**Kick-off memo: folding six-rotor camera carrier**

We are to build a folding hexacopter for a firm that rents aerial camera craft to film crews and surveyors. Its units go out weekly, are set up by strangers and come back scuffed. Volume is 500 a year. It is a middle-priced product: cost counts, but so do returns.

**Flight**
- 810 mm between opposite rotor axes, and no more than 1.35 m across the turning blades.
- 2 kg camera payload. Its cradle clamps onto two 12 mm round rails at 155 mm centres, gripping 100 mm fore and aft of the craft's centre.
- The firm's batteries: 22.2 V, up to 1.4 kg, 65 mm wide and 55 mm high. Plugs are fitted to our order. Rated draw is about 1,900 W.
- Full thrust at least 1.5 times the weight with camera and largest battery.
- No more than 3.3 kg without battery and camera.
- The pilot must tell nose from tail in the air.

**Ground**
- At least 220 mm free under the battery for the camera.
- Stands on a 15° slope, facing any way.
- Takes a level landing at twice its full weight.

**Transport**
- With propellers, battery and camera off, it fits a case of 1,000 × 520 × 220 mm inside.
- Opened, locked and closed by hand. Only the propellers may need a tool.

**Faults and repair**
- The battery can't be connected the wrong way round.
- A short circuit in one arm must not cut the supply to the others.
- The firm's workshop changes a motor or its electronics without opening the centre of the craft.

It works outdoors in dry weather and strong sun. Processes and suppliers are open.

# The design

## What the case and the camera demand

Full weight is 2.55 kg of craft (estimate), 1.4 kg of battery and 2 kg of camera: 5.95 kg, or 58 N.

Opened, the craft is about 760 mm wide over the motor mounts and 450 mm high. The case allows 520 and 220, so arms and legs must both fold. Along one pair of arms it is 867 mm long, which fits 1,000. That pair can stay fixed.

| Choice | Taken | Rejected |
|---|---|---|
| Arms | Two fixed, four swinging flat beside them | Six folding: two more pivots and locks for length the case doesn't need. Plug-off arms: loose pieces for renters to lose |
| Legs | Two, folding outward | Fixed: too tall. Detachable: loose pieces again |
| Centre | Two open plates 29 mm apart | Moulded shell: a large tool for 500 a year |
| Plates and tubes | Phenolic laminate | Carbon laminate: several times stiffer, but dearer, conductive beside the leads, and a screen to the aerials |

## Fifteen inches is the largest propeller

Neighbouring rotors stand 405 mm apart. A 15 inch propeller (381 mm) leaves 24 mm between discs; a 16 inch one (406 mm) would overlap. A 14 inch one needs about 7% more ideal power for the same thrust.

At 6,400 rpm each rotor is estimated to give 19 N for 0.39 N m. Six give 114 N, 1.95 times the full weight.

The motor drives directly. At 320 rpm/V it gives 9.55/320 = 0.030 N m/A, so 0.39 N m takes 13 A before losses. It is rated 0.42 N m lasting and 0.75 N m peak. A fresh pack drives up to 17 A, about 0.5 N m, so full thrust is then for moments only; how long the winding bears it is to be tested. A bought 41 mm wound stator sits in our own base and bell. Two 684 bearings carry a 4 mm shaft, and a clip under the lower one takes the thrust. The journal is ground to slide, so the bell draws off without force through the balls.

## An arm that swings must not rattle

Each folding arm turns on an upright sleeve 37 mm from the centre and locks 91 mm out. Full thrust therefore loads the lock with 19 × 368/54 = 129 N and the pivot with 110 N.

- **Pivot.** Two nested disc springs press the root down with about 600 N, and full thrust adds its 110 N in the same direction. The friction washer alone drags with 600 × 0.3 × 6 mm = 1.1 N m. The arm's weight gives 1.0 N m at most. That is too close for an assumed friction, though the springs' faces add some drag: the hold is to be measured, new and worn, and the springs made stronger if an arm slips.
- **Lock.** A tongue on the arm enters a fork between the plates. An M4 wing screw with a cone point draws it home and clamps it. The pocket is oblong by 0.8 mm along the arm, so lock and pivot don't fight over length. Nine turns lift the point clear of the tongue. Left free, the screw would leave its thread after about 21, so at the tenth its wings meet the lip of a milled stop. A hand's 0.5 N m presses there with about 350 N, which puts some 240 MPa in the stop's foot; 7075 bears about 500. The screw's nylon patch is red: the lock seat hides it when the screw is home, and its edge rises past the stop's foot in the fourth turn up.

The arms fold 57.8°, until the motor platforms touch.

**Tubes** are 25 mm outside and 23 mm inside. The worst section is the pin hole at the lock collar: 19 N × 312 mm on 389 mm³ is 15 MPa. The hole's edge sees up to three times that, 46 of the roughly 100 that the laminate bears once; its life under repeated load is to be tested. Stiffness is the price of the laminate. At about 8 GPa the tip rises 4 to 5 mm at full thrust, and the arm's own frequency is near 20 Hz. Loaded hover is about 76 Hz, so run-up passes through it.

## Legs that latch without play

The legs are 308 mm long and splayed 14.5°, which puts the skids 348 mm apart. A level landing at twice full weight puts 58 N on each leg, 77 mm outside its pivot: 4.5 N m. The latch pin sits 9 mm from the pivot and takes 500 N. At 5 mm diameter in double shear that is 13 MPa.

The pin bears on a flank sloped 6°, which wedges the socket's step against the lug. Friction of about 0.05 on each side of the pin keeps it from creeping out. The spring needs 4 to 10 N at the fingers.

Skids are 10 mm tubes in rubber bushes. Each foot takes 29 N some 122 mm from its bush: 3.6 N m on 58 mm³, or 62 MPa. The laminate bears roughly 100.

## Hanging battery and camera

Two 12 mm rails hang in rubber rings. The battery tray is clipped to them close under the lower plate, and the camera's cradle hangs below the battery. Tray clips butt on the rings and hold the rails endways.

## Pieces, materials, processes

| Pieces | Material | Process and what it asks |
|---|---|---|
| Centre plates, tray, deck | phenolic laminate, 2 and 1.5 mm | routed; rounded inside corners |
| Arms, legs, sleeves, skids, rails, mast | phenolic laminate tube, 1 mm wall | sawn, some cross-drilled |
| Half clamps, lock collars, motor mounts, cradles | aluminium 6061-T6 | milled, anodised |
| Gear clamps, arm roots, lock seats, wing stops, leg sockets | aluminium 7075-T6 | milled (sockets turned first), anodised |
| Motor bases, bells, propeller caps | aluminium 6061-T6 | turned, milled, anodised |
| Mast ends | aluminium 6061-T6 | turned |
| Flux rings; shafts | steel S235; stainless 420 | turned; shafts hardened and ground |
| Pivot sleeves, hinge bushes, latch knobs | stainless 303 | turned |
| Latch springs | stainless 301 | coiled |
| Rail hangers; heat spreaders | aluminium 6061-T6; 5052-H32 | laser cut |
| Propellers, leg tees | PA6-GF30 | injection moulded; draft |
| Controller case | ASA | injection moulded; bears sun |
| Bushes, feet, rail rings | EPDM | pressed in split moulds |
| Boards | FR4 | etched, reflowed |

Metal is milled and turned because threads, slits and close seats would need machining anyway. Bearings, magnets, stators, screws, plugs, supply module, receiver and satellite puck are bought.

## Leads through a moving joint

Battery leads rise through the front window to a board between the plates, with a 30 A fuse for each arm. A supply pair and a signal lead run inside each tube, laid loosely for 30 mm of slack. A keyed plug sits in the tube's outer end. The controller hangs under the motor mount, with a plug in each phase lead. The craft's plus lead ends in a 6 mm socket and its minus lead in a shrouded 7 mm pin, so they can't be swapped.

## Building and mending it

Hangers, lock seats, lower clamps, power board and pivot sleeves go on the lower plate. Arms are laid in, the upper plate closes them, and bolts, wing screws and their stops follow. Motors are built aside on their mounts and lowered onto the tubes. Tray, rails, legs and electronics come next, and propellers last.

To change a motor, the workshop cuts one cable tie, parts the phase plugs, undoes the screws between mount and cradle, and lifts the mount off its tube.

## Against the brief

| Target | Verdict |
|---|---|
| 810 mm; 1.35 m over blades | Met: 810; 1.19 m |
| Camera rails | Met: 12 mm at 155, reaching 210 mm forward and 120 aft for grips at 100 |
| Battery 65 × 55 mm, 1.4 kg | Size met: 117 mm free between the tray clips, 300 mm straps for about 250 round pack and tray; their hold is to be tested |
| 22.2 V, about 1,900 W | 86 A × 22.2 V = 1,910 W; to be tested. A fresh pack gives more |
| Thrust 1.5 times weight | 1.8 to 1.95 by estimate; to be tested |
| 3.3 kg | 2.55 kg estimated; a piece-by-piece sum comes nearer 2.9. Met either way; to be weighed |
| Nose visible | Two front motors and mounts orange; to be tested at distance |
| 220 mm under battery | Met: about 250 |
| 15° slope | Met: mass centre below the arms at 336 mm, skids 174 out, tips near 27° |
| Landing at twice weight | To be tested; the skid comes nearest its limit, at 62 of roughly 100 MPa |
| Case | Met: 867 × 466 × 188 mm, with the battery leads tucked up |
| By hand | Met as drawn; room for the fingers beside the wing screws' stops is to be tried. Propellers need a hex key |
| Reversed battery | Met: the 6 mm socket and 7 mm pin take only their own mates |
| Short in one arm | Fused; to be tested |
| Motor or controller change | Met: both come off at the arm's end, the controller by its tie, phase plugs and the plug in the tube |
| Dry weather, sun | To be tested; the electronics are not sealed |
| Middle price | Not costed; pieces and moulds are to be priced for 500 a year |

Weak spots; where no cure is named, they stay open until the firm has been asked and has answered:

- Arm stiffness, as above. If the flight controller answers the arms' 20 Hz sway, the craft can shake itself out of control, so its gains and filter must be proved on a tether before free flight.
- A hard landing on one foot can break a skid. It pulls out of its bushes for replacement.
- The tray can't slide, so the camera must hang centred. Hung 105 mm forward, 2 kg moves the balance about 35 mm.
- The model has no fuse in the main leads, so a short there can set leads or pack alight: this need is missed. Before release the plus lead needs one right behind its plug that bears a fresh pack's full draw, 6 × 17 = 102 A, and lets an arm's 30 A fuse blow first; should it fail in flight, the craft falls. Still to be worked out are the short-circuit current of the firm's packs, which the fuse must break, and a holder that suits the hanging lead.
- Changing a folding arm means lifting the upper plate.
- A wing screw left up leaves its arm held by friction alone in flight. The red patch shows it but can't prevent it. Up to three turns, red shows only through the slot in the stop's foot; the screw's shank still catches the tongue then, but no longer clamps it. Whether strangers heed the patch, and how long its colour lasts in the thread, is to be tried. So is how long it grips: it also keeps the screw from shaking loose in flight, and nine turns draw it right out of the thread, so each folding wears it. Before release the lock needs a device that bars take-off while a screw is up, and one that keeps the screw tight without the patch.
- A leg forced past its fold stop can bend the lug's horn.

design.py (build123d, millimetres) builds the pieces and their assembly, and ends with product, the parts list, where each made piece names the folder of its shop programs. Its other words: bodies: what moves as one, the first standing still; joins: how the copies of a body hold; joints: a tree, each at 0 in the pose drawn; after: joints that move first; holds_by: the pair that keeps a setting, or hand, or load; lifted: off the floor for this move; stops: copies that meet at the end of a range; springs: their two ends; cables: drawn only; order: each copy with the way it comes from, and how far; show: about six seconds of the product at work; slack: loose by nature, but captive; carries: the load of its use; yearly: how many are made in a year; spec: the ratings, loads, sizes and flows of such a product; drives: what moves each axis; tools: tool points with their payload; balances: it walks, flies, swims or balances. Part 1 of 3:

FILE: design.py
import math
from functools import cache

from build123d import *


# ---------------------------------------------------------------- layout
ROTOR_R = 405  # hub to rotor axis
ARMS = (0, 60, 120, 180, 240, 300)  # the nose is toward -y
FIXED, FOLDING, FRONT = (0, 3), (1, 2, 4, 5), (4, 5)
HAND = (1, -1, 1, -1, 1, -1)  # 1: the rotor turns anticlockwise, seen from above
PARKED = (92, -36, 31, 90, -26, 17)
TUBE_D, TUBE_WALL = 25, 1
TUBE_R = TUBE_D / 2
TUBE_END = 379  # hub to the outer end of every arm tube
FIXED_TUBE_L, FOLDING_TUBE_L = 350, 330
PLATE_T, PLATE_GAP = 2, 29
INSIDE = PLATE_GAP / 2  # arm axis to the plates' inner faces
OUTSIDE = INSIDE + PLATE_T
M2_5_CLEAR, M3_CLEAR, M4_CLEAR = 2.7, 3.2, 4.2
BOND = 0.06  # play on the diameter of a bonded seat
TUBE_BOND = 0.2
FINE_CORNER, CORNER = 1.6, 3.2  # milled inside corners
LEAD_IN = 0.5  # the chamfer of keys, bosses and bores
PEG_D, PEG_L, PEG_WALL = 2, 4, 0.4  # spring pins in jig-drilled holes set each clamp along and round its tube

# ---------------------------------------------------------------- centre plates
RIM_SIDE = [(105, 18), (103, 26), (99, 29)]  # a quarter of the rim, from the fixed arm to the nose
RIM_EAR = [(84, 56), (92, 71), (89, 81)]
RIM_NOSE = [(65, 81), (31, 101), (25, 94)]
RIM_FILLET, WINDOW_FILLET = 2, 1.2
WINDOW = [(79.5, 0), (82, 10), (78, 13.5), (66, 7)]  # half a window between two arms: out, across
ARM_WINDOW = [(74, 0), (74.5, 5.5), (71.5, 7), (66, 3.3), (58.5, 2.6)]  # half a window over a folding arm
KEY_SLOT = [(3, 3.2), (1.6, 6)]  # a quarter of the slot that locates a clamp
CENTRE_HOLE = [(12.5, 5.25), (5.25, 12.5)]  # a quarter of the octagon
SPARE_HOLE_R = 55
LUG_NOTCH_X, LUG_NOTCH_W = 91.5, 16.4

# ---------------------------------------------------------------- clamps of the fixed arms
CLAMP_X = (34, 70, 97)
BOLT_Y = 15.5  # each side of the tube, on every split clamp
CLAMP_T, CLAMP_POST, CLAMP_ARCH_R = 8, 6.2, 14.3
SPLIT = 0.4  # half the closing gap
KEY_H, KEY_PLAY = 1.5, 0.15

# ---------------------------------------------------------------- arm folds
PIVOT_R = 37
PIVOT_D, PIVOT_PLAY, SLEEVE_LEAD = 8, 0.05, 0.3
PIVOT_HOLE, SLEEVE_FLANGE, SLEEVE_WAIST_D, SLEEVE_WAIST_L, SLEEVE_WAIST_R = 5.5, 1.25, 5.6, 17, 1.5
THRUST_D, THRUST_T, DISC_SHIM = 16, 0.5, (8, 14, 0.5)
DISC_D, DISC_BORE, DISC_T, DISC_CONE, DISCS = 16, 8.2, 0.6, 0.45, 2  # DIN 2093 B 16, nested
ROOT_W, ROOT_END, ROOT_EAR_R, ROOT_EAR_T = 27.4, 34, 8, 3.75
EAR_Z = INSIDE - SLEEVE_FLANGE - THRUST_T  # the ears' outer faces
ROOT_FROM, ROOT_THROAT = 8.5, 17  # the shoulder behind the tube, and the leads' way through it
ROOT_TUBE = TUBE_END - FOLDING_TUBE_L - PIVOT_R  # pivot to the tube's inner end
ROOT_LUG_L, ROOT_PINCH, ROOT_PEG_X = 10, (29, 17), 25  # the pinch screw: from the pivot, beside the tube
ROOT_CORNER_CUT, CORNER_CUT, LUG_CORNER_CUT = 6.5, 7.5, 4
LUG_H, LUG_FILLET, SLIT = 11, 3, 1
PINCH_SINK_D, PINCH_SINK = 4.8, 2.6
LOCK_R, LOCK_Y = 91, 18.5  # the wing screw: out from the hub, beside the arm
COLLAR_W, COLLAR_FROM, COLLAR_TO, COLLAR_PEG_X, TONGUE_LEAD = 28, -5, 9.5, 2, 0.8  # along the arm, from the wing screw
LOCK_MOUTH_D, LOCK_POCKET_D, LOCK_FLOOR_D, LOCK_SLIDE = 7, 4.2, 2, 0.8  # the pocket is oblong along the arm
SEAT_L, SEAT_W, SEAT_FILLET, SEAT_SCREW_X = 23, 9, 3, 8
SEAT_SLOT, SEAT_POST_X, SEAT_BOSS_D, SEAT_HOLE_D = 11.3, -5.8, 8.8, 9
WING_L, WING_SPAN, WING_H, WING_BOSS_D, WING_BOSS_H, WING_T, WING_TIP_D = 20, 20, 10.5, 8, 4.6, 2.3, 1
SEAT_THREAD = 7.5
WING_TURNS, WING_STOP, M4_PITCH = 9, 10, 0.7  # turns until the arm is free, and until the wings meet their stop
WING_STOP_T, WING_STOP_FOOT, WING_STOP_WALL, WING_STOP_LIP, WING_STOP_SLOT = 2, 5, 11, 5, 5  # foot, wall and lip: from the wing screw

# ---------------------------------------------------------------- motor mounts, from the rotor axis
SADDLES = ((-66, -50), (-42, -24))
SADDLE_W, SADDLE_H, SADDLE_FLAT = 38, 14.5, 14
MOUNT_EAR, MOUNT_FLANK, CRADLE_EAR, CRADLE_FLANK, WAIST_W = 11.5, 30, 9.6, 45, 34
MOUNT_TUBE_END, MOUNT_PEG_X = TUBE_END - ROTOR_R, sum(SADDLES[0]) / 2
HOLLOW_X, HOLLOW_D, HOLLOW_SKIN = 4.9, 4.5, 1  # blind holes in the split face, each side of the screws, save weight
PLATFORM_R, PLATFORM_T, PLATFORM_HOLE = 25, 3, 12
NOSE_X, NOSE_Y = 25, 6
TONGUE_T, TONGUE_W, TONGUE_BAR, TONGUE_WINDOW = 2, 29, 3, 38
NOSE_POST = SPLIT + CRADLE_EAR - TONGUE_T
MOTOR_PCD = 25  # four M3, the usual face of 40 mm outrunners
MOTOR_Z = SPLIT + PLATFORM_T

# ---------------------------------------------------------------- 4114 outrunner, from its mounting face
MOTOR_D, SHAFT_D = 46, 4
MOTOR_R = MOTOR_D / 2
BASE_FOOT_R, BASE_FLOOR, BASE_RIM, BASE_WALL = 19, 5, 8.2, 1.5
VENTS, VENT_R, VENT_D, LEAD_VENT = 8, 17.8, 6, 2  # the phase leads leave through one of the vents
BASE_SPOKE_W, BASE_RIB_W, BASE_WINDOW_FILLET = 6, 2, 2.6
CLIP_ROOM_D, CLIP_ROOM = 17, 2
BEARING_D, BEARING_W, BEARING_SPLIT_D, BEARING_WEB_D = 9, 4, 5.8, 7.6  # 684ZZ
BALL_D, BALL_PITCH_D, RACE_D = 1.3, 6.5, 1.4  # the deep groove and its balls keep the two rings together
BEARING_SEAT_D = BEARING_D - 0.01  # N7
STATOR_D, STATOR_BORE, STATOR_H, STATOR_Z, STATOR_SEAT_D = 41, 14, 14, 8.8, 17
SLOTS, YOKE_R, TOOTH_W, SHOE_T, SHOE_W, COIL_OVER = 24, 12.5, 1.5, 1, 4, 2.4
POLES, MAGNET_ARC, AIR_GAP = 22, 13, 0.3  # north and south face the stator in turn
RING_BORE, RING_LEAD, SPIGOT_H = 43.6, 0.25, 1.5
COMB_H, COMB_NOTCH = 1.5, 5  # the bell's teeth space the magnets
STATOR_TOP = STATOR_Z + STATOR_H
RING_TOP = STATOR_TOP + SPIGOT_H
CROWN_BORE, CROWN_UNDER, CROWN_EDGE, CROWN_TOP, CROWN_FLAT_R = 41.6, 26.2, 26.4, 27.8, 20.5
BELL_HUB_D, MOTOR_H, GRUB_Z = 19, 31.5, 29.4
SPOKES, SPOKE_W, CROWN_WINDOW_R = 6, 4, (11.5, 19.5)
SHIM_D, SHIM_T = 5.5, 0.5  # the shaft's collar, and the shim that is picked to take up the bearings' end play
POST_TOP = CROWN_UNDER - SHIM_T  # the top of the bearing tube
CLIP_GROOVE_D, CLIP_D, CLIP_T, CLIP_GROOVE_W = 3.2, 7, 0.6, 0.65  # DIN 6799 3.2
CLIP_Z = CLIP_ROOM - SHIM_T - CLIP_T
SHAFT_FROM, SHAFT_TO, SHAFT_FLAT, SHAFT_FLAT_L, SHAFT_PRESS, SHAFT_LEAD = -0.5, 38, 1.6, 3, 0.02, 0.3
JOURNAL_D = SHAFT_D - 0.01  # it slides through both bearings, so that the bell goes on and draws off with no force through the balls

# ---------------------------------------------------------------- 15 x 5.5 inch propeller
PROP_HUB_T, PROP_BORE, PROP_SCREW_X = 4.5, 4.05, 6  # the usual hub: 4 mm bore, two M3 at 12 mm
BLADE = [  # radius, chord, blade angle, height of the chord's middle, thickness; the root is thickened for nylon
    (6, 13, 0, 2.2, 4), (11, 13.5, 2, 2.25, 4.1), (18, 17, 13, 3.0, 4.2), (27, 25, 20, 4.2, 3.8), (39, 33, 21, 5.2, 3.2),
    (56, 37, 19, 5.5, 2.6), (80, 35, 15.5, 5.6, 2.2), (108, 30.5, 11.5, 5.8, 1.9), (135, 25, 9.5, 6.0, 1.7),
    (158, 20, 8, 6.3, 1.5), (174, 15.5, 7.5, 6.9, 1.3), (184, 11, 7, 7.9, 1.2), (190.5, 6, 7, 9.0, 1.0)]
BLADE_EDGE, CAMBER = 0.8, 0.035
CAP_D, CAP_H, CAP_FLOOR, CAP_SINK_D, CAP_PILOT_D, CAP_PILOT = 19, 9.5, 2.5, 5.8, 4.1, 3

# ---------------------------------------------------------------- landing gear; lengths along the leg, from its pivot
LEG_L, SPLAY, LEG_FOLD, HINGE_DROP = 308, 14.5, 70, 9.5
GEAR_CLAMP_T, GEAR_PAD_W, LUG_T, LUG_BACK_R, LUG_R, HORN_R, HORN_ARC = 10, 16, 8, 9.5, 11.6, 15, 40
LATCH_D, LATCH_AT, LATCH_PULL, LATCH_L, LATCH_PLAY = 5, 9, 5.4, 32, 0.05
WEDGE, WEDGE_RESERVE = 6, 1.5  # the slope of the notch's flank, and how far the pin can follow its wear
STOP_AT, STOP_FROM = 12, 5.6  # the step in the fork that stands on the lug's heel
KNOB_D, KNOB_FLAT, KNOB_H, KNOB_BORE, KNOB_PRESS = 8.5, 2.8, 6.4, 4.98, 3.8
FORK_W, FORK_END, FORK_SHOULDER, FORK_GAP, FORK_FLOOR, FORK_LEAD = 16, 8.5, 11, 8.25, 17.2, 0.8
NECK_D, CUP_D, CUP_FROM, CUP_FLOOR, CUP_TO = 24, 28, 18.4, 28, 48.5
CUP_BORE, CUP_LEAD = TUBE_D + TUBE_BOND, 0.6  # the leg tube's seat and the chamfer at its mouth
CUP_HOLLOW_D, CUP_HOLLOW, CUP_BOSS_D = 22, 7.5, 7
HINGE_SINK_Y, HINGE_D, HINGE_BUSH_L, LUG_CORNER = 8.5, 5, FORK_GAP - 0.05, 2.1
SPRING_D, SPRING_WIRE, SPRING_COILS, SPRING_FREE, SPRING_HOLE, SPRING_FLOOR = 3.8, 0.5, 14, 19, 4.2, 26.5
SPRING_FITTED = SPRING_FLOOR - LATCH_AT - LATCH_D / 2
TEE_D, TEE_TOP, TEE_LEDGE, TEE_L, TEE_BARREL_D = 29, 32, 16, 30, 20.4  # from the skid's axis
TEE_FLARE, TEE_FLARE_R = 18.5, 90
TEE_SEAT_R, TEE_MOUTH_R = TUBE_R + 0.02, TUBE_R + 0.16  # the leg's seat has half a degree of draft; the bolts draw it shut
TEE_BOLTS, TEE_BOSS_D, TEE_BOSS_X, TEE_SLIT, TEE_RIB = (11.5, 25), 9.6, 14.8, 1.9, 5
TEE_WASHER, PIVOT_WASHER, CLIP_WASHER = (2.7, 8, 0.8), (4.3, 12, 1), (4.3, 9, 0.8)  # bore, outside, thickness
LEG_TUBE_L = LEG_L - TEE_LEDGE - CUP_FLOOR
SLEEVE_D, SLEEVE_L, SKID_D, SKID_L = 16, 190, 10, 460
BUSH_D, BUSH_FLANGE, BUSH_SHANK, BUSH_SLIT, GRIP = 17.5, 9, 14, 1.2, 0.4  # GRIP: how tight rubber sits, on the diameter
FOOT_D, FOOT_L, FOOT_BORE = 24, 36, 33
FOOT_RIBS = [(8.2, 0), (10.2, 3), (10.6, 6.5), (7.5, 6.5), (7.5, 11), (11.4, 11)]  # radius, from the end to the middle rib
HINGE_Z = FOOT_D / 2 + LEG_L * math.cos(math.radians(SPLAY))
AXIS_Z = HINGE_Z + HINGE_DROP + OUTSIDE  # the plane of the arms
HINGE_DOWN = OUTSIDE + HINGE_DROP

# ---------------------------------------------------------------- payload rails: 12 mm at 155 centres, the usual gimbal and battery tray standard
RAIL_D, RAIL_L, RAIL_X, RAIL_NOSE = 12, 330, 77.5, -210
HANGER_Y, HANGER_DROP, HANGER_T, HANGER_D, HANGER_BORE = 74.5, 17, 5, 21, 16
HANGER_SCREW_X, HANGER_BAR_W, HANGER_BAR_H, HANGER_NECK = 7, 20, 4, 9
RAIL_RING_D, RAIL_RING_LIP = 18.5, 1.5
RAIL_Z = -OUTSIDE - HANGER_DROP
PAYLOAD_CLAMP_Y = (-100, 100)  # the payload's cradle grips the rails fore and aft of the hangers, and hangs under the pack

# ---------------------------------------------------------------- battery tray, close under the lower plate
P_CLIP_W, P_CLIP_T, P_CLIP_BEND, P_CLIP_GAP, P_CLIP_HOLE, P_CLIP_SCREW_X, P_CLIP_END = 10, 1.2, 1, 0.2, 4.4, 14, 19
P_CLIP_Y = HANGER_Y - HANGER_T / 2 - RAIL_RING_LIP - P_CLIP_W / 2  # the clips butt on the rings, and so hold the rails endways
TRAY_RIM, TRAY_WINDOW, TRAY_FILLET = [(29, 34), (80, 59), (80, 70), (56, 70), (22, 57)], (40, 54), 3  # a quarter of the rim
TRAY_Z = RAIL_Z + RAIL_D / 2 + P_CLIP_T
STRAP_X, STRAP_Y, STRAP_W, STRAP_T, STRAP_SLOT = 21, 43, 16, 1.3, (19, 3)
PAD, PAD_X = (8, 56, 1.5), 24.5

# ---------------------------------------------------------------- electronics
DECK_POST, PDB_POST = 12, 6
DECK_L, DECK_W, DECK_T, DECK_CORNER, DECK_SLOT = 80, 70, 1.5, 10, (24, 24, 4)  # strap slots: x, length, width
TAPE_T = 1
PDB_L, PDB_W, PDB_T, PDB_CORNER, PDB_HOLE = 55, 47, 2, 7, (22.5, 13)
PACK_VOLTS, MOTOR_AMPS, ESC_AMPS = 22.2, 17, 30  # six cells; one motor at full thrust on a fresh pack; what its controller and fuse bear
PDB_PAD_R, PDB_PAD_Y, PDB_FEED, PDB_AUX, PDB_SENSE = 19, 5, (5, -7.1), (9.5, 1.6), (-8.9, 0.6)
PDB_Z = PDB_POST - INSIDE
PACK_WIRE_HOLE, WIRE_HOLE, LEAD_HOLE, FINE_HOLE, FINE_PITCH = 4.4, 2.15, 1, 0.8, 2.9
ESC_L, ESC_W, ESC_T, ESC_CORNER, ESC_X, ESC_ROOM = 52, 25, 1.6, 1, -39, 2.4
SPREADER_L, SPREADER_W, SPREADER_T, GAP_PAD_T, SHRINK_T = 34, 23, 2.5, 0.5, 0.4
ESC_Z = -SADDLE_H - SHRINK_T - ESC_ROOM - ESC_T
ESC_PAD_X, ESC_PLUS_Y, ESC_MINUS_Y, ESC_SIGNAL_Y, ESC_PHASE_Y = 22.8, -0.6, 5, 9.6, (7.5, 0, -7.5)
ELCO_D, ELCO_L, ELCO_X, ELCO_Y, ELCO_PITCH, ELCO_LEAD, ELCO_HOLE = 10, 16, ESC_L / 2 + 0.5, -7.3, 5, 0.6, 1
BEAD_L, BEAD_W = 5, 8
TIE_W, TIE_T, TIE_HEAD = 3.6, 1.2, (6.2, 6.4, 4.2)
CASE_W, CASE_L, CASE_H, CASE_SEAM, CASE_WALL, CASE_CORNER, CASE_EDGE, DRAFT = 32, 56, 16, 5, 1.5, 4, 2, 1
FC_W, FC_L, FC_T, FC_CORNER, FC_Z, FC_HOLE, FC_SCREW_HOLE = 28, 52, 1.2, 2.5, 4, (9.5, 8.3), 2.5
CASE_BOSS_D, CASE_SINK_D, CASE_SINK, COVER_BOSS_D, COVER_PILOT = 7, 4.6, 2.2, 4.6, 1.7
CASE_PEG_D, CASE_PEG_Y, CASE_PEG_PLAY, CASE_TAPE, CASE_TAPE_X = 2.4, 22, 0.2, (11, 48), 8.5
# JST GH: keyed and latched, and each lead has its own number of ways. Ways, the way its mouth faces from +y, its place along that edge
SOCKETS = {"Servo": (14, 180, 0), "Satellite": (6, 0, -4.75), "Supply": (4, 0, 6), "Receiver": (3, 90, 15.3), "Lamp": (2, -90, -15.3)}
GH_PITCH, GH_ENDS, GH_DEPTH, GH_H, GH_WALL, GH_SETBACK = 1.25, 4.5, 4.05, 3.3, 0.5, 0.8
GH_IN, GH_OUT, GH_PLAY, GH_LATCH_W, GH_LATCH_T, GH_CATCH = 2.8, 2.9, 0.05, 2.5, 0.45, 0.9
PORT_W, SIDE_PORT_W, PORT_H, PORT_LEAN = 21.4, 8.4, 6.5, 3
CASE_Z = OUTSIDE + DECK_POST + DECK_T + TAPE_T
RECEIVER, SUPPLY, LAMP = (24, 44, 14), (24, 40, 12), (22, 22, 8)
RECEIVER_AT, SUPPLY_AT, LAMP_AT = (-53.5, -8), (53.5, -4), (83.5, 0)
MAST_D, MAST_L, MAST_HOLE_D, MAST_SEAT, STEM_D = 4, 73, 4.1, 9, 8
MAST_FOOT_D, MAST_FOOT_H, MAST_HEAD_D, MAST_HEAD_H, MAST_FLANGE, MAST_FOOT_FLANGE, MAST_SCREW_X = 20, 18, 30, 15, 2, 4, 7
MAST_Z = OUTSIDE + MAST_FOOT_H - MAST_SEAT
MAST_TOP = MAST_Z + MAST_L + MAST_HEAD_H - MAST_SEAT
PUCK_D, PUCK_BASE, PUCK_H = 46, 2, 9
BULLET_D, BULLET_L, BULLET_PIN_D = 10, 21, 6  # XT150 socket
SHROUD_D, SHROUD_BORE, SHROUD_PIN_D = 11, 9, 7  # AS150 pin
ARM_PLUG, ARM_PLUG_AT, ARM_PLUG_POLES = (22, 13.6, 5.2), (-52, 0, -4.1), (-4.2, 0.8, 4.8)  # XT30 (2+2), just inside the tube's outer end
MODULE_PLUG, MODULE_PLUG_AT = (19, 6.4, 3), (29, 0, OUTSIDE + 6)
POWER_D, SIGNAL_D, PHASE_D, BATTERY_D = 2.6, 1.8, 2, 5  # over the insulation
PHASE_PLUG_D, PHASE_PLUG_L, PHASE_PLUG_X = 5, 18, -50
PHASE_LANES = ((22.2, -15), (17, -17.5), (21.5, -21.5))  # y and z of the three phases, beside the controller
LEAD_CLAMP, EDGING_T, EDGING_LIP = (19, 7, 9), 0.8, 1.5
LAY_R, LAY_FROM, LAY_PITCH, LAY_TURNS = 6, 115, 62, 3  # the loose lay that gives the leads of an arm 30 mm of slack

UP = (Align.CENTER, Align.CENTER, Align.MIN)
DOWN = (Align.CENTER, Align.CENTER, Align.MAX)


def polar(r, degrees):
    return r * math.cos(math.radians(degrees)), r * math.sin(math.radians(degrees))


def corners(x, y):
    return [(x, y), (-x, y), (-x, -y), (x, -y)]


def fourfold(quarter):
    """An outline from its first quarter, mirrored about both axes."""
    half = [*quarter, *((-x, y) for x, y in reversed(quarter))]
    return [*half, *((-x, -y) for x, y in half)]


def twofold(half):
    """An outline from its half over the x axis."""
    return [*half, *((x, -y) for x, y in reversed(half) if y)]


def outline(points, radius=0, plane=Plane.XY):
    with BuildSketch(plane) as shape:
        Polygon(*points, align=None)
        if radius:
            fillet(shape.vertices(), radius)
    return shape.sketch


def blended(shape, radius):
    """The outline with that radius in every inside corner."""
    with BuildSketch() as plan:
        add(shape)
        offset(amount=radius)
        offset(amount=-radius)
    return plan.sketch


def half_section(points):
    """The (radius, z) corners of a round piece, ready to revolve."""
    return outline(points, plane=Plane.XZ)


def tube(d, length, wall=TUBE_WALL):
    with BuildPart() as part:
        with BuildSketch():
            Circle(d / 2)
            Circle(d / 2 - wall, mode=Mode.SUBTRACT)
        extrude(amount=length)
    return part.part


def washer(bore, d, thickness):
    return tube(d, thickness, (d - bore) / 2)


def lock_side(arm):
    """1 if the lock seat stands on the arm's left, seen from the hub; the arm folds the other way."""
    return 1 if ARMS[arm] % 180 < 90 else -1


def beside(arm, r, y=0):
    """The point r out along an arm and y to its left."""
    (x0, y0), (x1, y1) = polar(r, ARMS[arm]), polar(y, ARMS[arm] + 90)
    return x0 + x1, y0 + y1


PIVOTS = [beside(k, PIVOT_R) for k in FOLDING]
LOCKS = [beside(k, LOCK_R, lock_side(k) * LOCK_Y) for k in FOLDING]
SEAT_SCREWS = [beside(k, LOCK_R + x, lock_side(k) * LOCK_Y) for k in FOLDING for x in (-SEAT_SCREW_X, SEAT_SCREW_X)]
CLAMP_BOLTS = [p for x in CLAMP_X for p in corners(x, BOLT_Y)]
HANGERS = corners(RAIL_X, HANGER_Y)
HANGER_SCREWS = [(x + dx, y) for x, y in HANGERS for dx in (-HANGER_SCREW_X, HANGER_SCREW_X)]
SPARE_HOLES = [polar(SPARE_HOLE_R, a + 30) for a in ARMS]
MOUNT_SCREWS = [((a + b) / 2, y) for a, b in SADDLES for y in (-BOLT_Y, BOLT_Y)]
NOSE_SCREWS = [(NOSE_X, -NOSE_Y), (NOSE_X, NOSE_Y)]
MOTOR_SCREWS = [polar(MOTOR_PCD / 2, 45 + 90 * i) for i in range(4)]
VENT_HOLES = [polar(VENT_R, 360 / VENTS * (i + 0.5)) for i in range(VENTS)]
PROP_SCREWS = [(-PROP_SCREW_X, 0), (PROP_SCREW_X, 0)]
HOLLOWS = [((a + b) / 2 + dx, y) for a, b in SADDLES for dx, y in corners(HOLLOW_X, (TUBE_R + SADDLE_W / 2) / 2)]
MAST_SCREWS = [(-MAST_SCREW_X, SPARE_HOLE_R), (MAST_SCREW_X, SPARE_HOLE_R)]
CASE_PEGS = [(0, -CASE_PEG_Y), (0, CASE_PEG_Y)]
TRAY_BOLTS = corners(RAIL_X - P_CLIP_SCREW_X, P_CLIP_Y)
FIXED_PEGS = [x - TUBE_END + FIXED_TUBE_L for x in (CLAMP_X[1], ROTOR_R + MOUNT_PEG_X)]  # from the tube's inner end
FOLDING_PEGS = [x - TUBE_END + FOLDING_TUBE_L for x in (PIVOT_R + ROOT_PEG_X, LOCK_R + COLLAR_PEG_X, ROTOR_R + MOUNT_PEG_X)]


# ================================================================ centre plates and tubes
def plate_sketch(rim, clamps):
    """What both centre plates share."""
    with BuildSketch() as plate:
        add(outline(fourfold(rim), RIM_FILLET))
        add(outline(fourfold(CENTRE_HOLE), WINDOW_FILLET), mode=Mode.SUBTRACT)
        with PolarLocations(0, len(ARMS), 30):
            add(outline(twofold(WINDOW), WINDOW_FILLET), mode=Mode.SUBTRACT)
        with Locations([Rot(0, 0, ARMS[k]) for k in FOLDING]):
            add(outline(twofold(ARM_WINDOW), WINDOW_FILLET), mode=Mode.SUBTRACT)
        with Locations([(side * x, 0) for x in clamps for side in (-1, 1)]):
            add(outline(fourfold(KEY_SLOT), WINDOW_FILLET), mode=Mode.SUBTRACT)
        for places, d in ((LOCKS, SEAT_HOLE_D), (PIVOTS, PIVOT_HOLE), (CLAMP_BOLTS, M3_CLEAR), (SEAT_SCREWS + SPARE_HOLES, M2_5_CLEAR)):
            with Locations(places):
                Circle(d / 2, mode=Mode.SUBTRACT)
    return plate.sketch


def make_lower_plate():
    with BuildPart() as plate:
        extrude(plate_sketch(RIM_SIDE + RIM_EAR + RIM_NOSE, CLAMP_X[:2]), amount=PLATE_T)
        with BuildSketch():  # notches for the leg lugs
            with Locations((-LUG_NOTCH_X - 10, 0), (LUG_NOTCH_X + 10, 0)):
                RectangleRounded(20, LUG_NOTCH_W, WINDOW_FILLET)
            with Locations(HANGER_SCREWS):
                Circle(M2_5_CLEAR / 2)
        extrude(amount=PLATE_T, mode=Mode.SUBTRACT)
        with Locations(corners(*PDB_HOLE)):
            Hole(M3_CLEAR / 2)
    return plate.part


def make_upper_plate():
    with BuildPart() as plate:
        extrude(plate_sketch(RIM_SIDE + RIM_NOSE, CLAMP_X), amount=PLATE_T)
        with Locations(MAST_SCREWS):
            Hole(M2_5_CLEAR / 2)
    return plate.part


def make_deck():
    x, y = DECK_L / 2, DECK_W / 2
    with BuildPart() as deck:
        with BuildSketch():
            add(outline(fourfold([(x, y - DECK_CORNER), (x - DECK_CORNER, y)]), RIM_FILLET))
            with Locations((-DECK_SLOT[0], 0), (DECK_SLOT[0], 0)):
                SlotOverall(*DECK_SLOT[1:], rotation=90, mode=Mode.SUBTRACT)
            with Locations(corners(CLAMP_X[0], BOLT_Y)):
                Circle(M3_CLEAR / 2, mode=Mode.SUBTRACT)
            with Locations(CASE_PEGS):
                Circle((CASE_PEG_D + CASE_PEG_PLAY) / 2, mode=Mode.SUBTRACT)
        extrude(amount=DECK_T)
    return deck.part


def make_battery_tray():
    with BuildPart() as tray:
        with BuildSketch():
            add(outline(fourfold(TRAY_RIM), TRAY_FILLET))
            RectangleRounded(*TRAY_WINDOW, 2 * TRAY_FILLET, mode=Mode.SUBTRACT)
            with Locations(corners(STRAP_X, STRAP_Y)):
                SlotOverall(*STRAP_SLOT, rotation=90, mode=Mode.SUBTRACT)
            with Locations(TRAY_BOLTS):
                Circle(M4_CLEAR / 2, mode=Mode.SUBTRACT)
        extrude(amount=PLATE_T)
    return tray.part


def arm_tube_with(length, pegs):
    """The holes go through both walls, so that the tube fits an arm of either hand."""
    with BuildPart() as arm:
        add(tube(TUBE_D, length))
        with Locations([Plane.YZ * Pos(0, z) for z in pegs]):
            Hole(PEG_D / 2)
    return arm.part


def make_fixed_arm_tube():
    return arm_tube_with(FIXED_TUBE_L, FIXED_PEGS)


def make_folding_arm_tube():
    return arm_tube_with(FOLDING_TUBE_L, FOLDING_PEGS)


LEG_BOLT_AT = LEG_TUBE_L - (TEE_BOLTS[1] - TEE_LEDGE)


def make_leg_tube():
    with BuildPart() as leg:
        add(tube(TUBE_D, LEG_TUBE_L))
        with Locations(Plane.YZ * Pos(0, LEG_BOLT_AT)):
            Hole(M2_5_CLEAR / 2)
    return leg.part


def make_cross_sleeve():
    return tube(SLEEVE_D, SLEEVE_L)


def make_skid():
    return tube(SKID_D, SKID_L)


def make_payload_rail():
    return tube(RAIL_D, RAIL_L)


def make_mast():
    return tube(MAST_D, MAST_L)


# ================================================================ clamps, folds and locks (the tube runs along x)
def arch_sketch(crown_w, crown_h):
    """Half a tube clamp: a thin arch between two bolt posts, with a crown that bears on the plate."""
    with BuildSketch() as arch:
        Circle(CLAMP_ARCH_R)
        Rectangle(crown_w, 2 * crown_h)
        with Locations((-BOLT_Y, 0), (BOLT_Y, 0)):
            Rectangle(CLAMP_POST, PLATE_GAP)
        fillet([v for v in arch.vertices() if abs(math.hypot(v.X, v.Y) - CLAMP_ARCH_R) < 0.01], FINE_CORNER)
        with Locations((0, SPLIT)):
            Rectangle(2 * PLATE_GAP, PLATE_GAP, align=(Align.CENTER, Align.MIN), mode=Mode.INTERSECT)
        Circle(TUBE_R, mode=Mode.SUBTRACT)
    return arch.sketch


def make_half_clamp():
    with BuildPart() as clamp:
        with BuildSketch(Plane.YZ):
            add(arch_sketch(2 * KEY_SLOT[1][1], INSIDE))
        extrude(amount=CLAMP_T / 2, both=True)
        with BuildSketch(Plane.XY.offset(INSIDE)):  # the key that enters the plate's slot
            add(outline(fourfold(KEY_SLOT), WINDOW_FILLET))
            offset(amount=-KEY_PLAY)
        extrude(amount=KEY_H)
        chamfer(clamp.edges().group_by(Axis.Z)[-1], LEAD_IN)
        Hole(PEG_D / 2)
        with Locations((0, -BOLT_Y), (0, BOLT_Y)):
            Hole(M3_CLEAR / 2)
    return clamp.part


def notch_sketch(side, room):
    """Along x from the pivot. The pin touches the sloping flank, and has that much room beside the straight one."""
    floor, mouth = LATCH_AT - WEDGE_RESERVE - LATCH_D / 2, 2 * HORN_R
    slope = [(x, LATCH_D / 2 / math.cos(math.radians(WEDGE)) + (x - LATCH_AT) * math.tan(math.radians(WEDGE))) for x in (mouth, floor)]
    return outline([(x, side * y) for x, y in ((floor, -LATCH_D / 2 - room), (mouth, -LATCH_D / 2 - room), *slope)[::side]], LUG_CORNER)


def lug_sketch():
    """The leg's lug about its pivot: a rim that the latch pin rides on and a notch at each end of it.
    In the lower notch the pin wedges the fork's step onto the heel, which takes up all play; beyond the upper one stands a horn."""
    down, up = SPLAY - 90, SPLAY + LEG_FOLD - 90
    with BuildSketch() as blank:
        for r, start, end in ((LUG_R, down, up), (HORN_R, up, up + HORN_ARC)):
            with BuildSketch():
                Polygon((0, 0), polar(2 * r, start), polar(2 * r, end), align=None)
                Circle(r, mode=Mode.INTERSECT)
        Circle(LUG_BACK_R)
        with Locations(Rot(0, 0, down)):
            Rectangle(STOP_AT, FORK_W / 2, align=(Align.MIN, Align.MAX))
        Rectangle(GEAR_CLAMP_T, HINGE_DROP + PLATE_T, align=(Align.CENTER, Align.MIN))
    with BuildSketch(Plane.XZ.shift_origin((0, 0, -HINGE_DOWN))) as lug:
        add(blended(blank.sketch, LUG_CORNER))
        add(notch_sketch(1, 4 * LATCH_PLAY), rotation=down, mode=Mode.SUBTRACT)
        add(notch_sketch(-1, LATCH_PLAY), rotation=up, mode=Mode.SUBTRACT)
        Circle(HINGE_D / 2, mode=Mode.SUBTRACT)
    return lug.sketch


def make_gear_clamp():
    with BuildPart() as clamp:
        with BuildSketch(Plane.YZ):  # its crown fills the plate's notch
            add(arch_sketch(GEAR_PAD_W, OUTSIDE), rotation=180)
        extrude(amount=GEAR_CLAMP_T / 2, both=True)
        extrude(lug_sketch(), amount=LUG_T / 2, both=True)
        with Locations((0, -BOLT_Y), (0, BOLT_Y)):
            Hole(M3_CLEAR / 2)
    return clamp.part


def ring_sketch(x, width, cut, lug_cut):
    """The eight-sided outside of a collar; lug_cut is the corner on the side of its lug."""
    r = width / 2
    return outline(twofold([(r, r - lug_cut), (r - lug_cut, r), (cut - r, r), (-r, r - cut)]), plane=Plane.YZ.offset(x))


def side_lug(x0, x1, reach, lead=0):
    with BuildPart() as lug:
        with BuildSketch() as plan:
            Polygon((x0, TUBE_R + LEAD_IN), (x1, TUBE_R + LEAD_IN), (x1, reach), (x0, reach), align=None)
            fillet(plan.vertices().group_by(Axis.Y)[-1], LUG_FILLET)
        extrude(amount=LUG_H / 2, both=True)
        if lead:
            with BuildSketch(Plane.YZ.offset(x0)):
                with Locations((reach, LUG_H / 2), (reach, -LUG_H / 2)):
                    RegularPolygon(lead, 4)
            extrude(amount=x1 - x0, mode=Mode.SUBTRACT)
    return lug.part


def tube_seat(x0, x1, play=BOND):
    """A bore along x, with its lead-in at x1."""
    r = (TUBE_D + play) / 2
    with BuildPart() as seat:
        revolve(outline([(x0, 0), (x1, 0), (x1, r + LEAD_IN), (x1 - LEAD_IN, r), (x0, r)]), Axis.X)
    return seat.part


def make_arm_root():
    with BuildPart() as root:
        extrude(ring_sketch(ROOT_FROM, ROOT_W, ROOT_CORNER_CUT, ROOT_CORNER_CUT), amount=ROOT_END - ROOT_FROM, dir=(1, 0, 0))
        add(side_lug(ROOT_END - ROOT_LUG_L, ROOT_END, ROOT_PINCH[1] + 4))
        with Locations((*ROOT_PINCH, LUG_H / 2)):
            CounterBoreHole(M2_5_CLEAR / 2, PINCH_SINK_D / 2, PINCH_SINK, LUG_H / 2)
            Hole(2.5 / 2)
        add(tube_seat(ROOT_TUBE, ROOT_END), mode=Mode.SUBTRACT)
        Cylinder(ROOT_THROAT / 2, ROOT_END, rotation=(0, 90, 0), align=UP, mode=Mode.SUBTRACT)
        with Locations((ROOT_TUBE, TUBE_D, 0)):
            Box(2 * ROOT_END, 2 * TUBE_D, SLIT, mode=Mode.SUBTRACT)
        with Locations((ROOT_PEG_X, 0, ROOT_W / 2)):
            Hole(PEG_D / 2, TUBE_R)
        # Two ears stand on the shoulder and turn on the pivot; the leads pass between them.
        with BuildSketch(Plane.XY.offset(EAR_Z - ROOT_EAR_T), Plane.XY.offset(-EAR_Z)):
            Circle(ROOT_EAR_R)
            Rectangle(ROOT_FROM, 2 * ROOT_EAR_R, align=(Align.MIN, Align.CENTER))
        extrude(amount=ROOT_EAR_T)
        with Locations(Plane.XY.offset(EAR_Z), Plane.YX.offset(EAR_Z)):
            CounterSinkHole(PIVOT_D / 2, PIVOT_D / 2 + SLEEVE_LEAD, EAR_Z, 90)
    return root.part


LOCK_SEAT_Z, LOCK_MOUTH_Z = (LOCK_POCKET_D - WING_TIP_D) / 2, (LUG_H - LOCK_MOUTH_D + LOCK_POCKET_D) / 2


def lock_pocket():
    """From either face: a mouth that draws the arm home, a wall that the screw's shank catches on, and a seat for its cone."""
    half = [(0, LUG_H / 2), (LOCK_MOUTH_D / 2, LUG_H / 2), (LOCK_POCKET_D / 2, LOCK_MOUTH_Z), (LOCK_POCKET_D / 2, LOCK_SEAT_Z),
            (LOCK_FLOOR_D / 2, (LOCK_FLOOR_D - WING_TIP_D) / 2)]
    with BuildPart() as end:
        revolve(half_section(twofold(half)))
    with BuildPart() as pocket:
        with BuildSketch(Plane.YZ):
            add(outline(twofold(half)))
            mirror(about=Plane.YZ)
        extrude(amount=LOCK_SLIDE / 2, both=True)
        with Locations((-LOCK_SLIDE / 2, 0), (LOCK_SLIDE / 2, 0)):
            add(end.part)
    return pocket.part


def make_lock_collar():
    """It is bonded to the tube, so that its tongue is solid."""
    with BuildPart() as collar:
        extrude(ring_sketch(COLLAR_FROM, COLLAR_W, CORNER_CUT, LUG_CORNER_CUT), amount=COLLAR_TO - COLLAR_FROM, dir=(1, 0, 0))
        add(side_lug(COLLAR_FROM, COLLAR_TO, LOCK_Y + SEAT_W / 2, TONGUE_LEAD))
        add(tube_seat(COLLAR_FROM, COLLAR_TO, TUBE_BOND), mode=Mode.SUBTRACT)
        with Locations((COLLAR_PEG_X, 0, COLLAR_W / 2)):
            Hole(PEG_D / 2, TUBE_R)
        with Locations((0, LOCK_Y)):
            add(lock_pocket(), mode=Mode.SUBTRACT)
    return collar.part


def make_lock_seat():
    with BuildPart() as seat:
        with BuildSketch():
            RectangleRounded(SEAT_L, SEAT_W, SEAT_FILLET)
        extrude(amount=INSIDE, both=True)
        Cylinder(SEAT_BOSS_D / 2, PLATE_GAP + 2 * KEY_H)
        chamfer([edge for end in (0, -1) for edge in seat.edges().group_by(Axis.Z)[end]], LEAD_IN)
        with BuildSketch(Plane.XZ):  # the fork that takes the collar's tongue
            with Locations((SEAT_POST_X + SEAT_L / 2, 0)):
                RectangleRounded(SEAT_L, SEAT_SLOT, FINE_CORNER)
        extrude(amount=SEAT_W, both=True, mode=Mode.SUBTRACT)
        Hole(4 / 2)
        with Locations((SEAT_SCREW_X, 0)):
            Hole(2.5 / 2)
        with Locations((-SEAT_SCREW_X, 0, -INSIDE), (-SEAT_SCREW_X, 0, INSIDE)):
            Cylinder(2.5 / 2, 2 * SEAT_THREAD, mode=Mode.SUBTRACT)
    return seat.part


def make_wing_stop():
    """Its foot is forked round the wing screw, and its lip meets the wings before the screw can come out."""
    t, wall, under = WING_STOP_T, WING_STOP_WALL, WING_L + WING_H + WING_STOP * M4_PITCH - OUTSIDE
    with BuildPart() as stop:
        with BuildSketch(Plane.YZ) as side:
            Polygon((WING_STOP_FOOT, 0), (WING_STOP_FOOT, t), (-wall, t), (-wall, under), (-WING_STOP_LIP, under), (-WING_STOP_LIP, under + t),
                    (-wall - t, under + t), (-wall - t, 0), align=None)
            for y, radius in ((wall, CORNER), (wall + t, CORNER + t)):
                fillet([v for v in side.vertices() if abs(v.X + y) < 0.01], radius)
        extrude(amount=SEAT_L / 2, both=True)
        with BuildSketch():
            with Locations((0, WING_STOP_FOOT)):
                SlotOverall(2 * WING_STOP_FOOT + WING_STOP_SLOT, WING_STOP_SLOT, rotation=90)
        extrude(amount=t, mode=Mode.SUBTRACT)
        with Locations((-SEAT_SCREW_X, 0), (SEAT_SCREW_X, 0)):
            Hole(M2_5_CLEAR / 2)
    return stop.part


SLEEVE_R, SPIGOT_R = (PIVOT_D - PIVOT_PLAY) / 2, (PIVOT_HOLE - PIVOT_PLAY) / 2
SLEEVE_TOP = [(SPIGOT_R - SLEEVE_LEAD, PLATE_GAP + KEY_H), (SPIGOT_R, PLATE_GAP + KEY_H - SLEEVE_LEAD), (SPIGOT_R, PLATE_GAP), (SLEEVE_R - SLEEVE_LEAD, PLATE_GAP),
              (SLEEVE_R, PLATE_GAP - SLEEVE_LEAD), (SLEEVE_R, SLEEVE_FLANGE), (THRUST_D / 2, SLEEVE_FLANGE)]
SLEEVE_FOOT = [(THRUST_D / 2, 0), (SPIGOT_R, 0), (SPIGOT_R, SLEEVE_LEAD - KEY_H), (SPIGOT_R - SLEEVE_LEAD, -KEY_H)]


def make_pivot_sleeve():
    """A spigot enters each plate, and the bolt clamps the plates on its flange and shoulder; the waist leaves room for the leads."""
    with BuildPart() as sleeve:
        revolve(half_section([(0, PLATE_GAP + KEY_H), *SLEEVE_TOP, *SLEEVE_FOOT, (0, -KEY_H)]))
        with BuildSketch(Plane.XZ):
            with Locations((SLEEVE_WAIST_D / 2 + SLEEVE_WAIST_R, INSIDE)):
                SlotOverall(SLEEVE_WAIST_L, 2 * SLEEVE_WAIST_R, rotation=90)
        revolve(mode=Mode.SUBTRACT)
        Hole(M4_CLEAR / 2)
    return sleeve.part


def make_hinge_bush():
    with BuildPart() as bush:
        add(washer(M3_CLEAR, HINGE_D - PIVOT_PLAY, HINGE_BUSH_L))
        chamfer(bush.edges().filter_by(GeomType.CIRCLE).group_by(SortBy.RADIUS)[-1], SLEEVE_LEAD)
    return bush.part


def make_rail_hanger():
    with BuildPart() as hanger:
        with BuildSketch(Plane.XZ) as face:
            Circle(HANGER_D / 2)
            Rectangle(HANGER_NECK, HANGER_DROP, align=(Align.CENTER, Align.MIN))
            with Locations((0, HANGER_DROP)):
                Rectangle(HANGER_BAR_W, HANGER_BAR_H, align=(Align.CENTER, Align.MAX))
            fillet([v for v in face.vertices() if abs(abs(v.X) - HANGER_NECK / 2) < 0.01], FINE_CORNER)
            Circle(HANGER_BORE / 2, mode=Mode.SUBTRACT)
        extrude(amount=HANGER_T / 2, both=True)
        with Locations((-HANGER_SCREW_X, 0, HANGER_DROP), (HANGER_SCREW_X, 0, HANGER_DROP)):
            Hole(2.5 / 2, HANGER_BAR_H + 1)
    return hanger.part


def make_rail_ring():
    bore, seat, lip = (RAIL_D - GRIP) / 2, HANGER_T / 2, HANGER_T / 2 + RAIL_RING_LIP
    half = [(bore, lip), (RAIL_RING_D / 2 - 0.7, lip), (RAIL_RING_D / 2, lip - 0.7), (RAIL_RING_D / 2, seat), (HANGER_BORE / 2, seat)]
    with BuildPart() as ring:
        revolve(half_section(twofold(half)))
    return ring.part


# ================================================================ motor mount and its cradle
def flank_foot(ear, flank):
    """How far from the middle a saddle's slope meets its ear."""
    return SADDLE_FLAT / 2 + (SADDLE_H - ear) / math.tan(math.radians(flank))


def saddle_sketch(x, side, ear, flank):
    """Half a block round the tube, over (1) or under (-1) it, with a flat ear for a screw on each side."""
    half = [(SADDLE_W / 2, SPLIT), (SADDLE_W / 2, ear), (flank_foot(ear, flank), ear), (SADDLE_FLAT / 2, SADDLE_H)]
    return outline([(y, side * z) for y, z in (*half, *((-y, z) for y, z in reversed(half)))], plane=Plane.YZ.offset(x))


def mount_plan(shoulder, platform=False):
    """What mount and cradle share from above: a waist for the cable tie between the saddles, and the nose."""
    (inner, waist_from), (waist_to, wall) = SADDLES
    with BuildSketch() as blank:
        add(outline(twofold([(NOSE_X + 3.5, NOSE_Y + 3.3), (NOSE_X - 10, TONGUE_W / 2), (wall, TONGUE_W / 2)]), 3))
        Polygon(*twofold([shoulder, (wall, SADDLE_W / 2), (inner, SADDLE_W / 2)]), align=None)
        if platform:
            Circle(PLATFORM_R)
    with BuildSketch() as plan:
        add(blended(blank.sketch, CORNER))
        with Locations([((waist_from + waist_to) / 2, side * WAIST_W) for side in (-1, 1)]):
            RectangleRounded(waist_to - waist_from, WAIST_W, CORNER, mode=Mode.SUBTRACT)
    return plan.sketch


def make_motor_mount():
    with BuildPart() as mount:
        with BuildSketch(Plane.XY.offset(SPLIT)):
            add(mount_plan((0, SADDLE_W / 2), platform=True))
        extrude(amount=PLATFORM_T)
        for x0, x1 in SADDLES:
            extrude(saddle_sketch(x0, 1, MOUNT_EAR, MOUNT_FLANK), amount=x1 - x0, dir=(1, 0, 0))
        with Locations((MOUNT_TUBE_END, 0, 0)):  # the tube stops against the end wall
            Cylinder(TUBE_R, -SADDLES[0][0], rotation=(0, -90, 0), align=UP, mode=Mode.SUBTRACT)
        with Locations(HOLLOWS):
            Cylinder(HOLLOW_D / 2, MOUNT_EAR - HOLLOW_SKIN, align=UP, mode=Mode.SUBTRACT)
        for places, d in (([(0, 0)], PLATFORM_HOLE), (VENT_HOLES, VENT_D), (MOTOR_SCREWS + MOUNT_SCREWS, M3_CLEAR), (NOSE_SCREWS, M2_5_CLEAR), ([(MOUNT_PEG_X, 0)], PEG_D)):
            with Locations(places):
                Hole(d / 2)
    return mount.part


def make_mount_cradle():
    wall = SADDLES[1][1]
    with BuildPart() as cradle:
        with BuildSketch(Plane.XY.offset(-CRADLE_EAR)):  # an open tongue props the platform's nose and lets the leads through
            add(mount_plan((wall + 8, TONGUE_W / 2)))
            with Locations((wall + TONGUE_WINDOW / 2, 0)):
                RectangleRounded(TONGUE_WINDOW, TONGUE_W - 2 * TONGUE_BAR, 4, mode=Mode.SUBTRACT)
        extrude(amount=TONGUE_T)
        for x0, x1 in SADDLES:
            extrude(saddle_sketch(x0, -1, CRADLE_EAR, CRADLE_FLANK), amount=x1 - x0, dir=(1, 0, 0))
        with Locations((wall, 0, 0)):
            Cylinder(TUBE_R, -SADDLES[0][0], rotation=(0, -90, 0), align=UP, mode=Mode.SUBTRACT)
        with Locations(HOLLOWS):
            Hole(HOLLOW_D / 2, CRADLE_EAR - HOLLOW_SKIN)
        for places, d in ((MOUNT_SCREWS, 3), (NOSE_SCREWS, M2_5_CLEAR)):
            with Locations(places):
                Hole(d / 2)
    return cradle.part


# ================================================================ motor
BASE_OUTSIDE = [((STATOR_BORE - BOND) / 2 - 0.4, POST_TOP), ((STATOR_BORE - BOND) / 2, POST_TOP - 0.4), ((STATOR_BORE - BOND) / 2, STATOR_Z),
                (STATOR_SEAT_D / 2, STATOR_Z), (STATOR_SEAT_D / 2, BASE_RIM), (MOTOR_R, BASE_RIM), (MOTOR_R, BASE_FLOOR - 1), (BASE_FOOT_R, 0)]
BASE_LOWER_SEAT = [(CLIP_ROOM_D / 2, 0), (CLIP_ROOM_D / 2, CLIP_ROOM), (BEARING_D / 2 + 0.3, CLIP_ROOM), (BEARING_SEAT_D / 2, CLIP_ROOM + 0.3),
                   (BEARING_SEAT_D / 2, CLIP_ROOM + BEARING_W), (BEARING_WEB_D / 2, CLIP_ROOM + BEARING_W)]
BASE_UPPER_SEAT = [(BEARING_WEB_D / 2, POST_TOP - BEARING_W), (BEARING_SEAT_D / 2, POST_TOP - BEARING_W), (BEARING_SEAT_D / 2, POST_TOP - 0.3), (BEARING_D / 2 + 0.3, POST_TOP)]


def make_motor_base():
    with BuildPart() as base:
        revolve(half_section(BASE_OUTSIDE + BASE_LOWER_SEAT + BASE_UPPER_SEAT))
        with BuildSketch(Plane.XY.offset(BASE_FLOOR)):  # room for the coils
            Circle(MOTOR_R - BASE_WALL)
            Circle(STATOR_SEAT_D / 2, mode=Mode.SUBTRACT)
        extrude(amount=BASE_RIM, mode=Mode.SUBTRACT)
        with BuildSketch() as windows:  # they break out through the foot's cone; a spoke carries each screw, and a rib stands between
            Circle(MOTOR_R - BASE_WALL)
            for width, start in ((BASE_SPOKE_W, 45), (BASE_RIB_W, 0)):
                with PolarLocations(MOTOR_R / 2, VENTS // 2, start):
                    Rectangle(MOTOR_R, width, mode=Mode.SUBTRACT)
            fillet(windows.vertices(), BASE_WINDOW_FILLET)
        extrude(amount=BASE_FLOOR, mode=Mode.SUBTRACT)
        with Locations(MOTOR_SCREWS):
            Hole(3 / 2)
    return base.part


def make_stator_core():
    with BuildPart() as core:
        with BuildSketch():
            Circle(STATOR_D / 2)
            Circle(STATOR_D / 2 - SHOE_T, mode=Mode.SUBTRACT)
            with PolarLocations(STATOR_D / 2, SLOTS):
                Rectangle(4 * SHOE_T, SHOE_W, mode=Mode.INTERSECT)
            with PolarLocations(YOKE_R - 1, SLOTS):
                Rectangle(STATOR_D / 2 - YOKE_R + 0.5, TOOTH_W, align=(Align.MIN, Align.CENTER))
            Circle(YOKE_R)
            Circle(STATOR_BORE / 2, mode=Mode.SUBTRACT)
        extrude(amount=STATOR_H)
        chamfer(core.edges().filter_by(GeomType.CIRCLE).group_by(SortBy.RADIUS)[0], 0.3)
    return core.part


def make_stator_winding():
    inner, outer = YOKE_R + 0.3, STATOR_D / 2 - SHOE_T - 0.3
    half = [(r, r * math.tan(math.pi / SLOTS) - 0.15) for r in (inner, outer)]
    with BuildPart() as winding:
        with BuildSketch(Plane.XY.offset(-COIL_OVER)):
            with PolarLocations(0, SLOTS):
                Polygon(*twofold(half), align=None)
        extrude(amount=STATOR_H + 2 * COIL_OVER)
        with BuildSketch():
            with PolarLocations(YOKE_R, SLOTS):
                Rectangle(STATOR_D / 2 - YOKE_R, TOOTH_W, align=(Align.MIN, Align.CENTER))
        extrude(amount=STATOR_H, mode=Mode.SUBTRACT)
        with BuildSketch(Plane.XY.offset(-COIL_OVER)):  # the links from coil to coil
            Circle(inner + 1)
            Circle(inner - 1, mode=Mode.SUBTRACT)
        extrude(amount=1.5)
    return winding.part


def make_magnet():
    with BuildPart() as magnet:
        with BuildSketch(Plane.XZ.rotated((0, 0, -MAGNET_ARC / 2))):
            inner, outer = STATOR_D / 2 + AIR_GAP, (RING_BORE - BOND) / 2
            Polygon((inner, 0), (outer, 0), (outer, STATOR_H), (inner, STATOR_H), align=None)
        revolve(revolution_arc=MAGNET_ARC)
    return magnet.part


def make_flux_ring():
    with BuildPart() as ring:
        add(tube(MOTOR_D, RING_TOP - STATOR_Z, (MOTOR_D - RING_BORE) / 2))
        chamfer(ring.edges().group_by(Axis.Z)[-1].sort_by(SortBy.RADIUS)[0], RING_LEAD)
    return ring.part


BELL_TOP = [((SHAFT_D - SHAFT_PRESS) / 2, MOTOR_H), (BELL_HUB_D / 2, MOTOR_H), (BELL_HUB_D / 2, CROWN_TOP), (CROWN_FLAT_R, CROWN_TOP), (MOTOR_R, CROWN_EDGE)]
COMB_Z = STATOR_TOP - COMB_H
BELL_SPIGOT = [(MOTOR_R, RING_TOP), ((RING_BORE - BOND) / 2, RING_TOP), ((RING_BORE - BOND) / 2, COMB_Z + 0.3), ((RING_BORE - BOND) / 2 - 0.3, COMB_Z)]
BELL_INSIDE = [(CROWN_BORE / 2, COMB_Z), (CROWN_BORE / 2, CROWN_UNDER), ((SHAFT_D - SHAFT_PRESS) / 2, CROWN_UNDER)]

def make_motor_bell():
    with BuildPart() as bell:
        revolve(half_section(BELL_TOP + BELL_SPIGOT + BELL_INSIDE))
        with BuildSketch(Plane.XY.offset(COMB_Z)):  # a notch for the end of each magnet
            with PolarLocations(CROWN_BORE / 2, POLES):
                Rectangle(COMB_NOTCH, COMB_NOTCH)
        extrude(amount=COMB_H, mode=Mode.SUBTRACT)
        with BuildSketch(Plane.XY.offset(CROWN_UNDER)) as windows:
            Circle(CROWN_WINDOW_R[1])
            Circle(CROWN_WINDOW_R[0], mode=Mode.SUBTRACT)
            with PolarLocations(MOTOR_R / 2, SPOKES):
                Rectangle(MOTOR_R, SPOKE_W, mode=Mode.SUBTRACT)
            fillet(windows.vertices(), 2.2)
        extrude(amount=MOTOR_H, mode=Mode.SUBTRACT)
        with Locations(PROP_SCREWS):
            Hole(3 / 2)
        with Locations((0, 0, GRUB_Z)):
            Cylinder(2.5 / 2, BELL_HUB_D, rotation=(-90, 0, 0), align=UP, mode=Mode.SUBTRACT)
    return bell.part


CLIP_GROOVE = (CLIP_Z + CLIP_T - CLIP_GROOVE_W, CLIP_Z + CLIP_T)


def make_motor_shaft():
    with BuildPart() as shaft:
        with Locations((0, 0, POST_TOP)):  # the bell is pressed home on the collar, which stands on the upper bearing
            Cylinder(JOURNAL_D / 2, POST_TOP - SHAFT_FROM, align=DOWN)
            Cylinder(SHIM_D / 2, SHIM_T, align=UP)
            Cylinder(SHAFT_D / 2, SHAFT_TO - POST_TOP, align=UP)
        chamfer([edge for end in (0, -1) for edge in shaft.edges().group_by(Axis.Z)[end]], SHAFT_LEAD)
        with BuildSketch(Plane.XY.offset(CLIP_GROOVE[0])):
            Circle(SHAFT_D)
            Circle(CLIP_GROOVE_D / 2, mode=Mode.SUBTRACT)
        extrude(amount=CLIP_GROOVE_W, mode=Mode.SUBTRACT)
        with Locations((0, SHAFT_FLAT + SHAFT_D / 2, GRUB_Z)):  # the grub screw's flat
            Box(SHAFT_D, SHAFT_D, SHAFT_FLAT_L, mode=Mode.SUBTRACT)
    return shaft.part


# ================================================================ propeller
def blade_line(row, u):
    """The camber line's (y, z) at the fraction u of the chord, from the leading edge."""
    _, chord, angle, height, _ = row
    y, z = polar(chord * (0.5 - u), angle)
    return y, height + z + CAMBER * chord * 4 * u * (1 - u) * min(angle / 10, 1)


def blade_section(row):
    stations = (0, 0.08, 0.2, 0.35, 0.5, 0.65, 0.82, 1)
    half = [BLADE_EDGE / 2 + (row[4] - BLADE_EDGE) / 2 * math.sin(math.pi * u ** 0.75) for u in stations]
    with BuildSketch(Plane.YZ.offset(row[0])) as section:
        with BuildLine():
            back, face = (Spline([(y, z + side * h) for (y, z), h in zip((blade_line(row, u) for u in stations), half)]) for side in (1, -1))
            Line(back @ 0, face @ 0)
            Line(back @ 1, face @ 1)
        make_face()
    return section.sketch


@cache
def propeller_blank():
    with BuildPart() as propeller:
        blade = loft([blade_section(row) for row in BLADE])
        add(blade, rotation=(0, 0, 180))
        Cylinder(BELL_HUB_D / 2, PROP_HUB_T, align=UP)
    return propeller.part


def make_ccw_propeller():
    with BuildPart() as propeller:
        add(propeller_blank())
        Hole(PROP_BORE / 2)
        with Locations(PROP_SCREWS):
            Hole(M3_CLEAR / 2)
    return propeller.part


def make_cw_propeller():
    with BuildPart() as propeller:
        add(make_ccw_propeller())
        mirror(about=Plane.XZ, mode=Mode.REPLACE)
    return propeller.part


def make_propeller_cap():
    with BuildPart() as cap:
        Cylinder(CAP_D / 2, CAP_H, align=UP)
        fillet(cap.edges().group_by(Axis.Z)[-1], CAP_H - CAP_FLOOR)
        Cylinder(CAP_PILOT_D / 2, CAP_PILOT, align=UP, mode=Mode.SUBTRACT)
        with BuildSketch(Plane.XY.offset(CAP_FLOOR)):  # a niche for each screw's head
            with Locations([(2 * x, y) for x, y in PROP_SCREWS]):
                SlotCenterToCenter(2 * PROP_SCREW_X, CAP_SINK_D)
        extrude(amount=CAP_H, mode=Mode.SUBTRACT)
        with Locations(PROP_SCREWS):
            Hole(M3_CLEAR / 2)
    return cap.part


# ================================================================ legs
SOCKET_OUTSIDE = [(NECK_D / 2, -FORK_END), (NECK_D / 2, CUP_FROM), (CUP_D / 2 - 0.8, CUP_FROM), (CUP_D / 2, CUP_FROM + 0.8), (CUP_D / 2, CUP_TO)]
SOCKET_INSIDE = [(CUP_BORE / 2 + CUP_LEAD, CUP_TO), (CUP_BORE / 2, CUP_TO - CUP_LEAD), (CUP_BORE / 2, CUP_FLOOR), (0, CUP_FLOOR)]
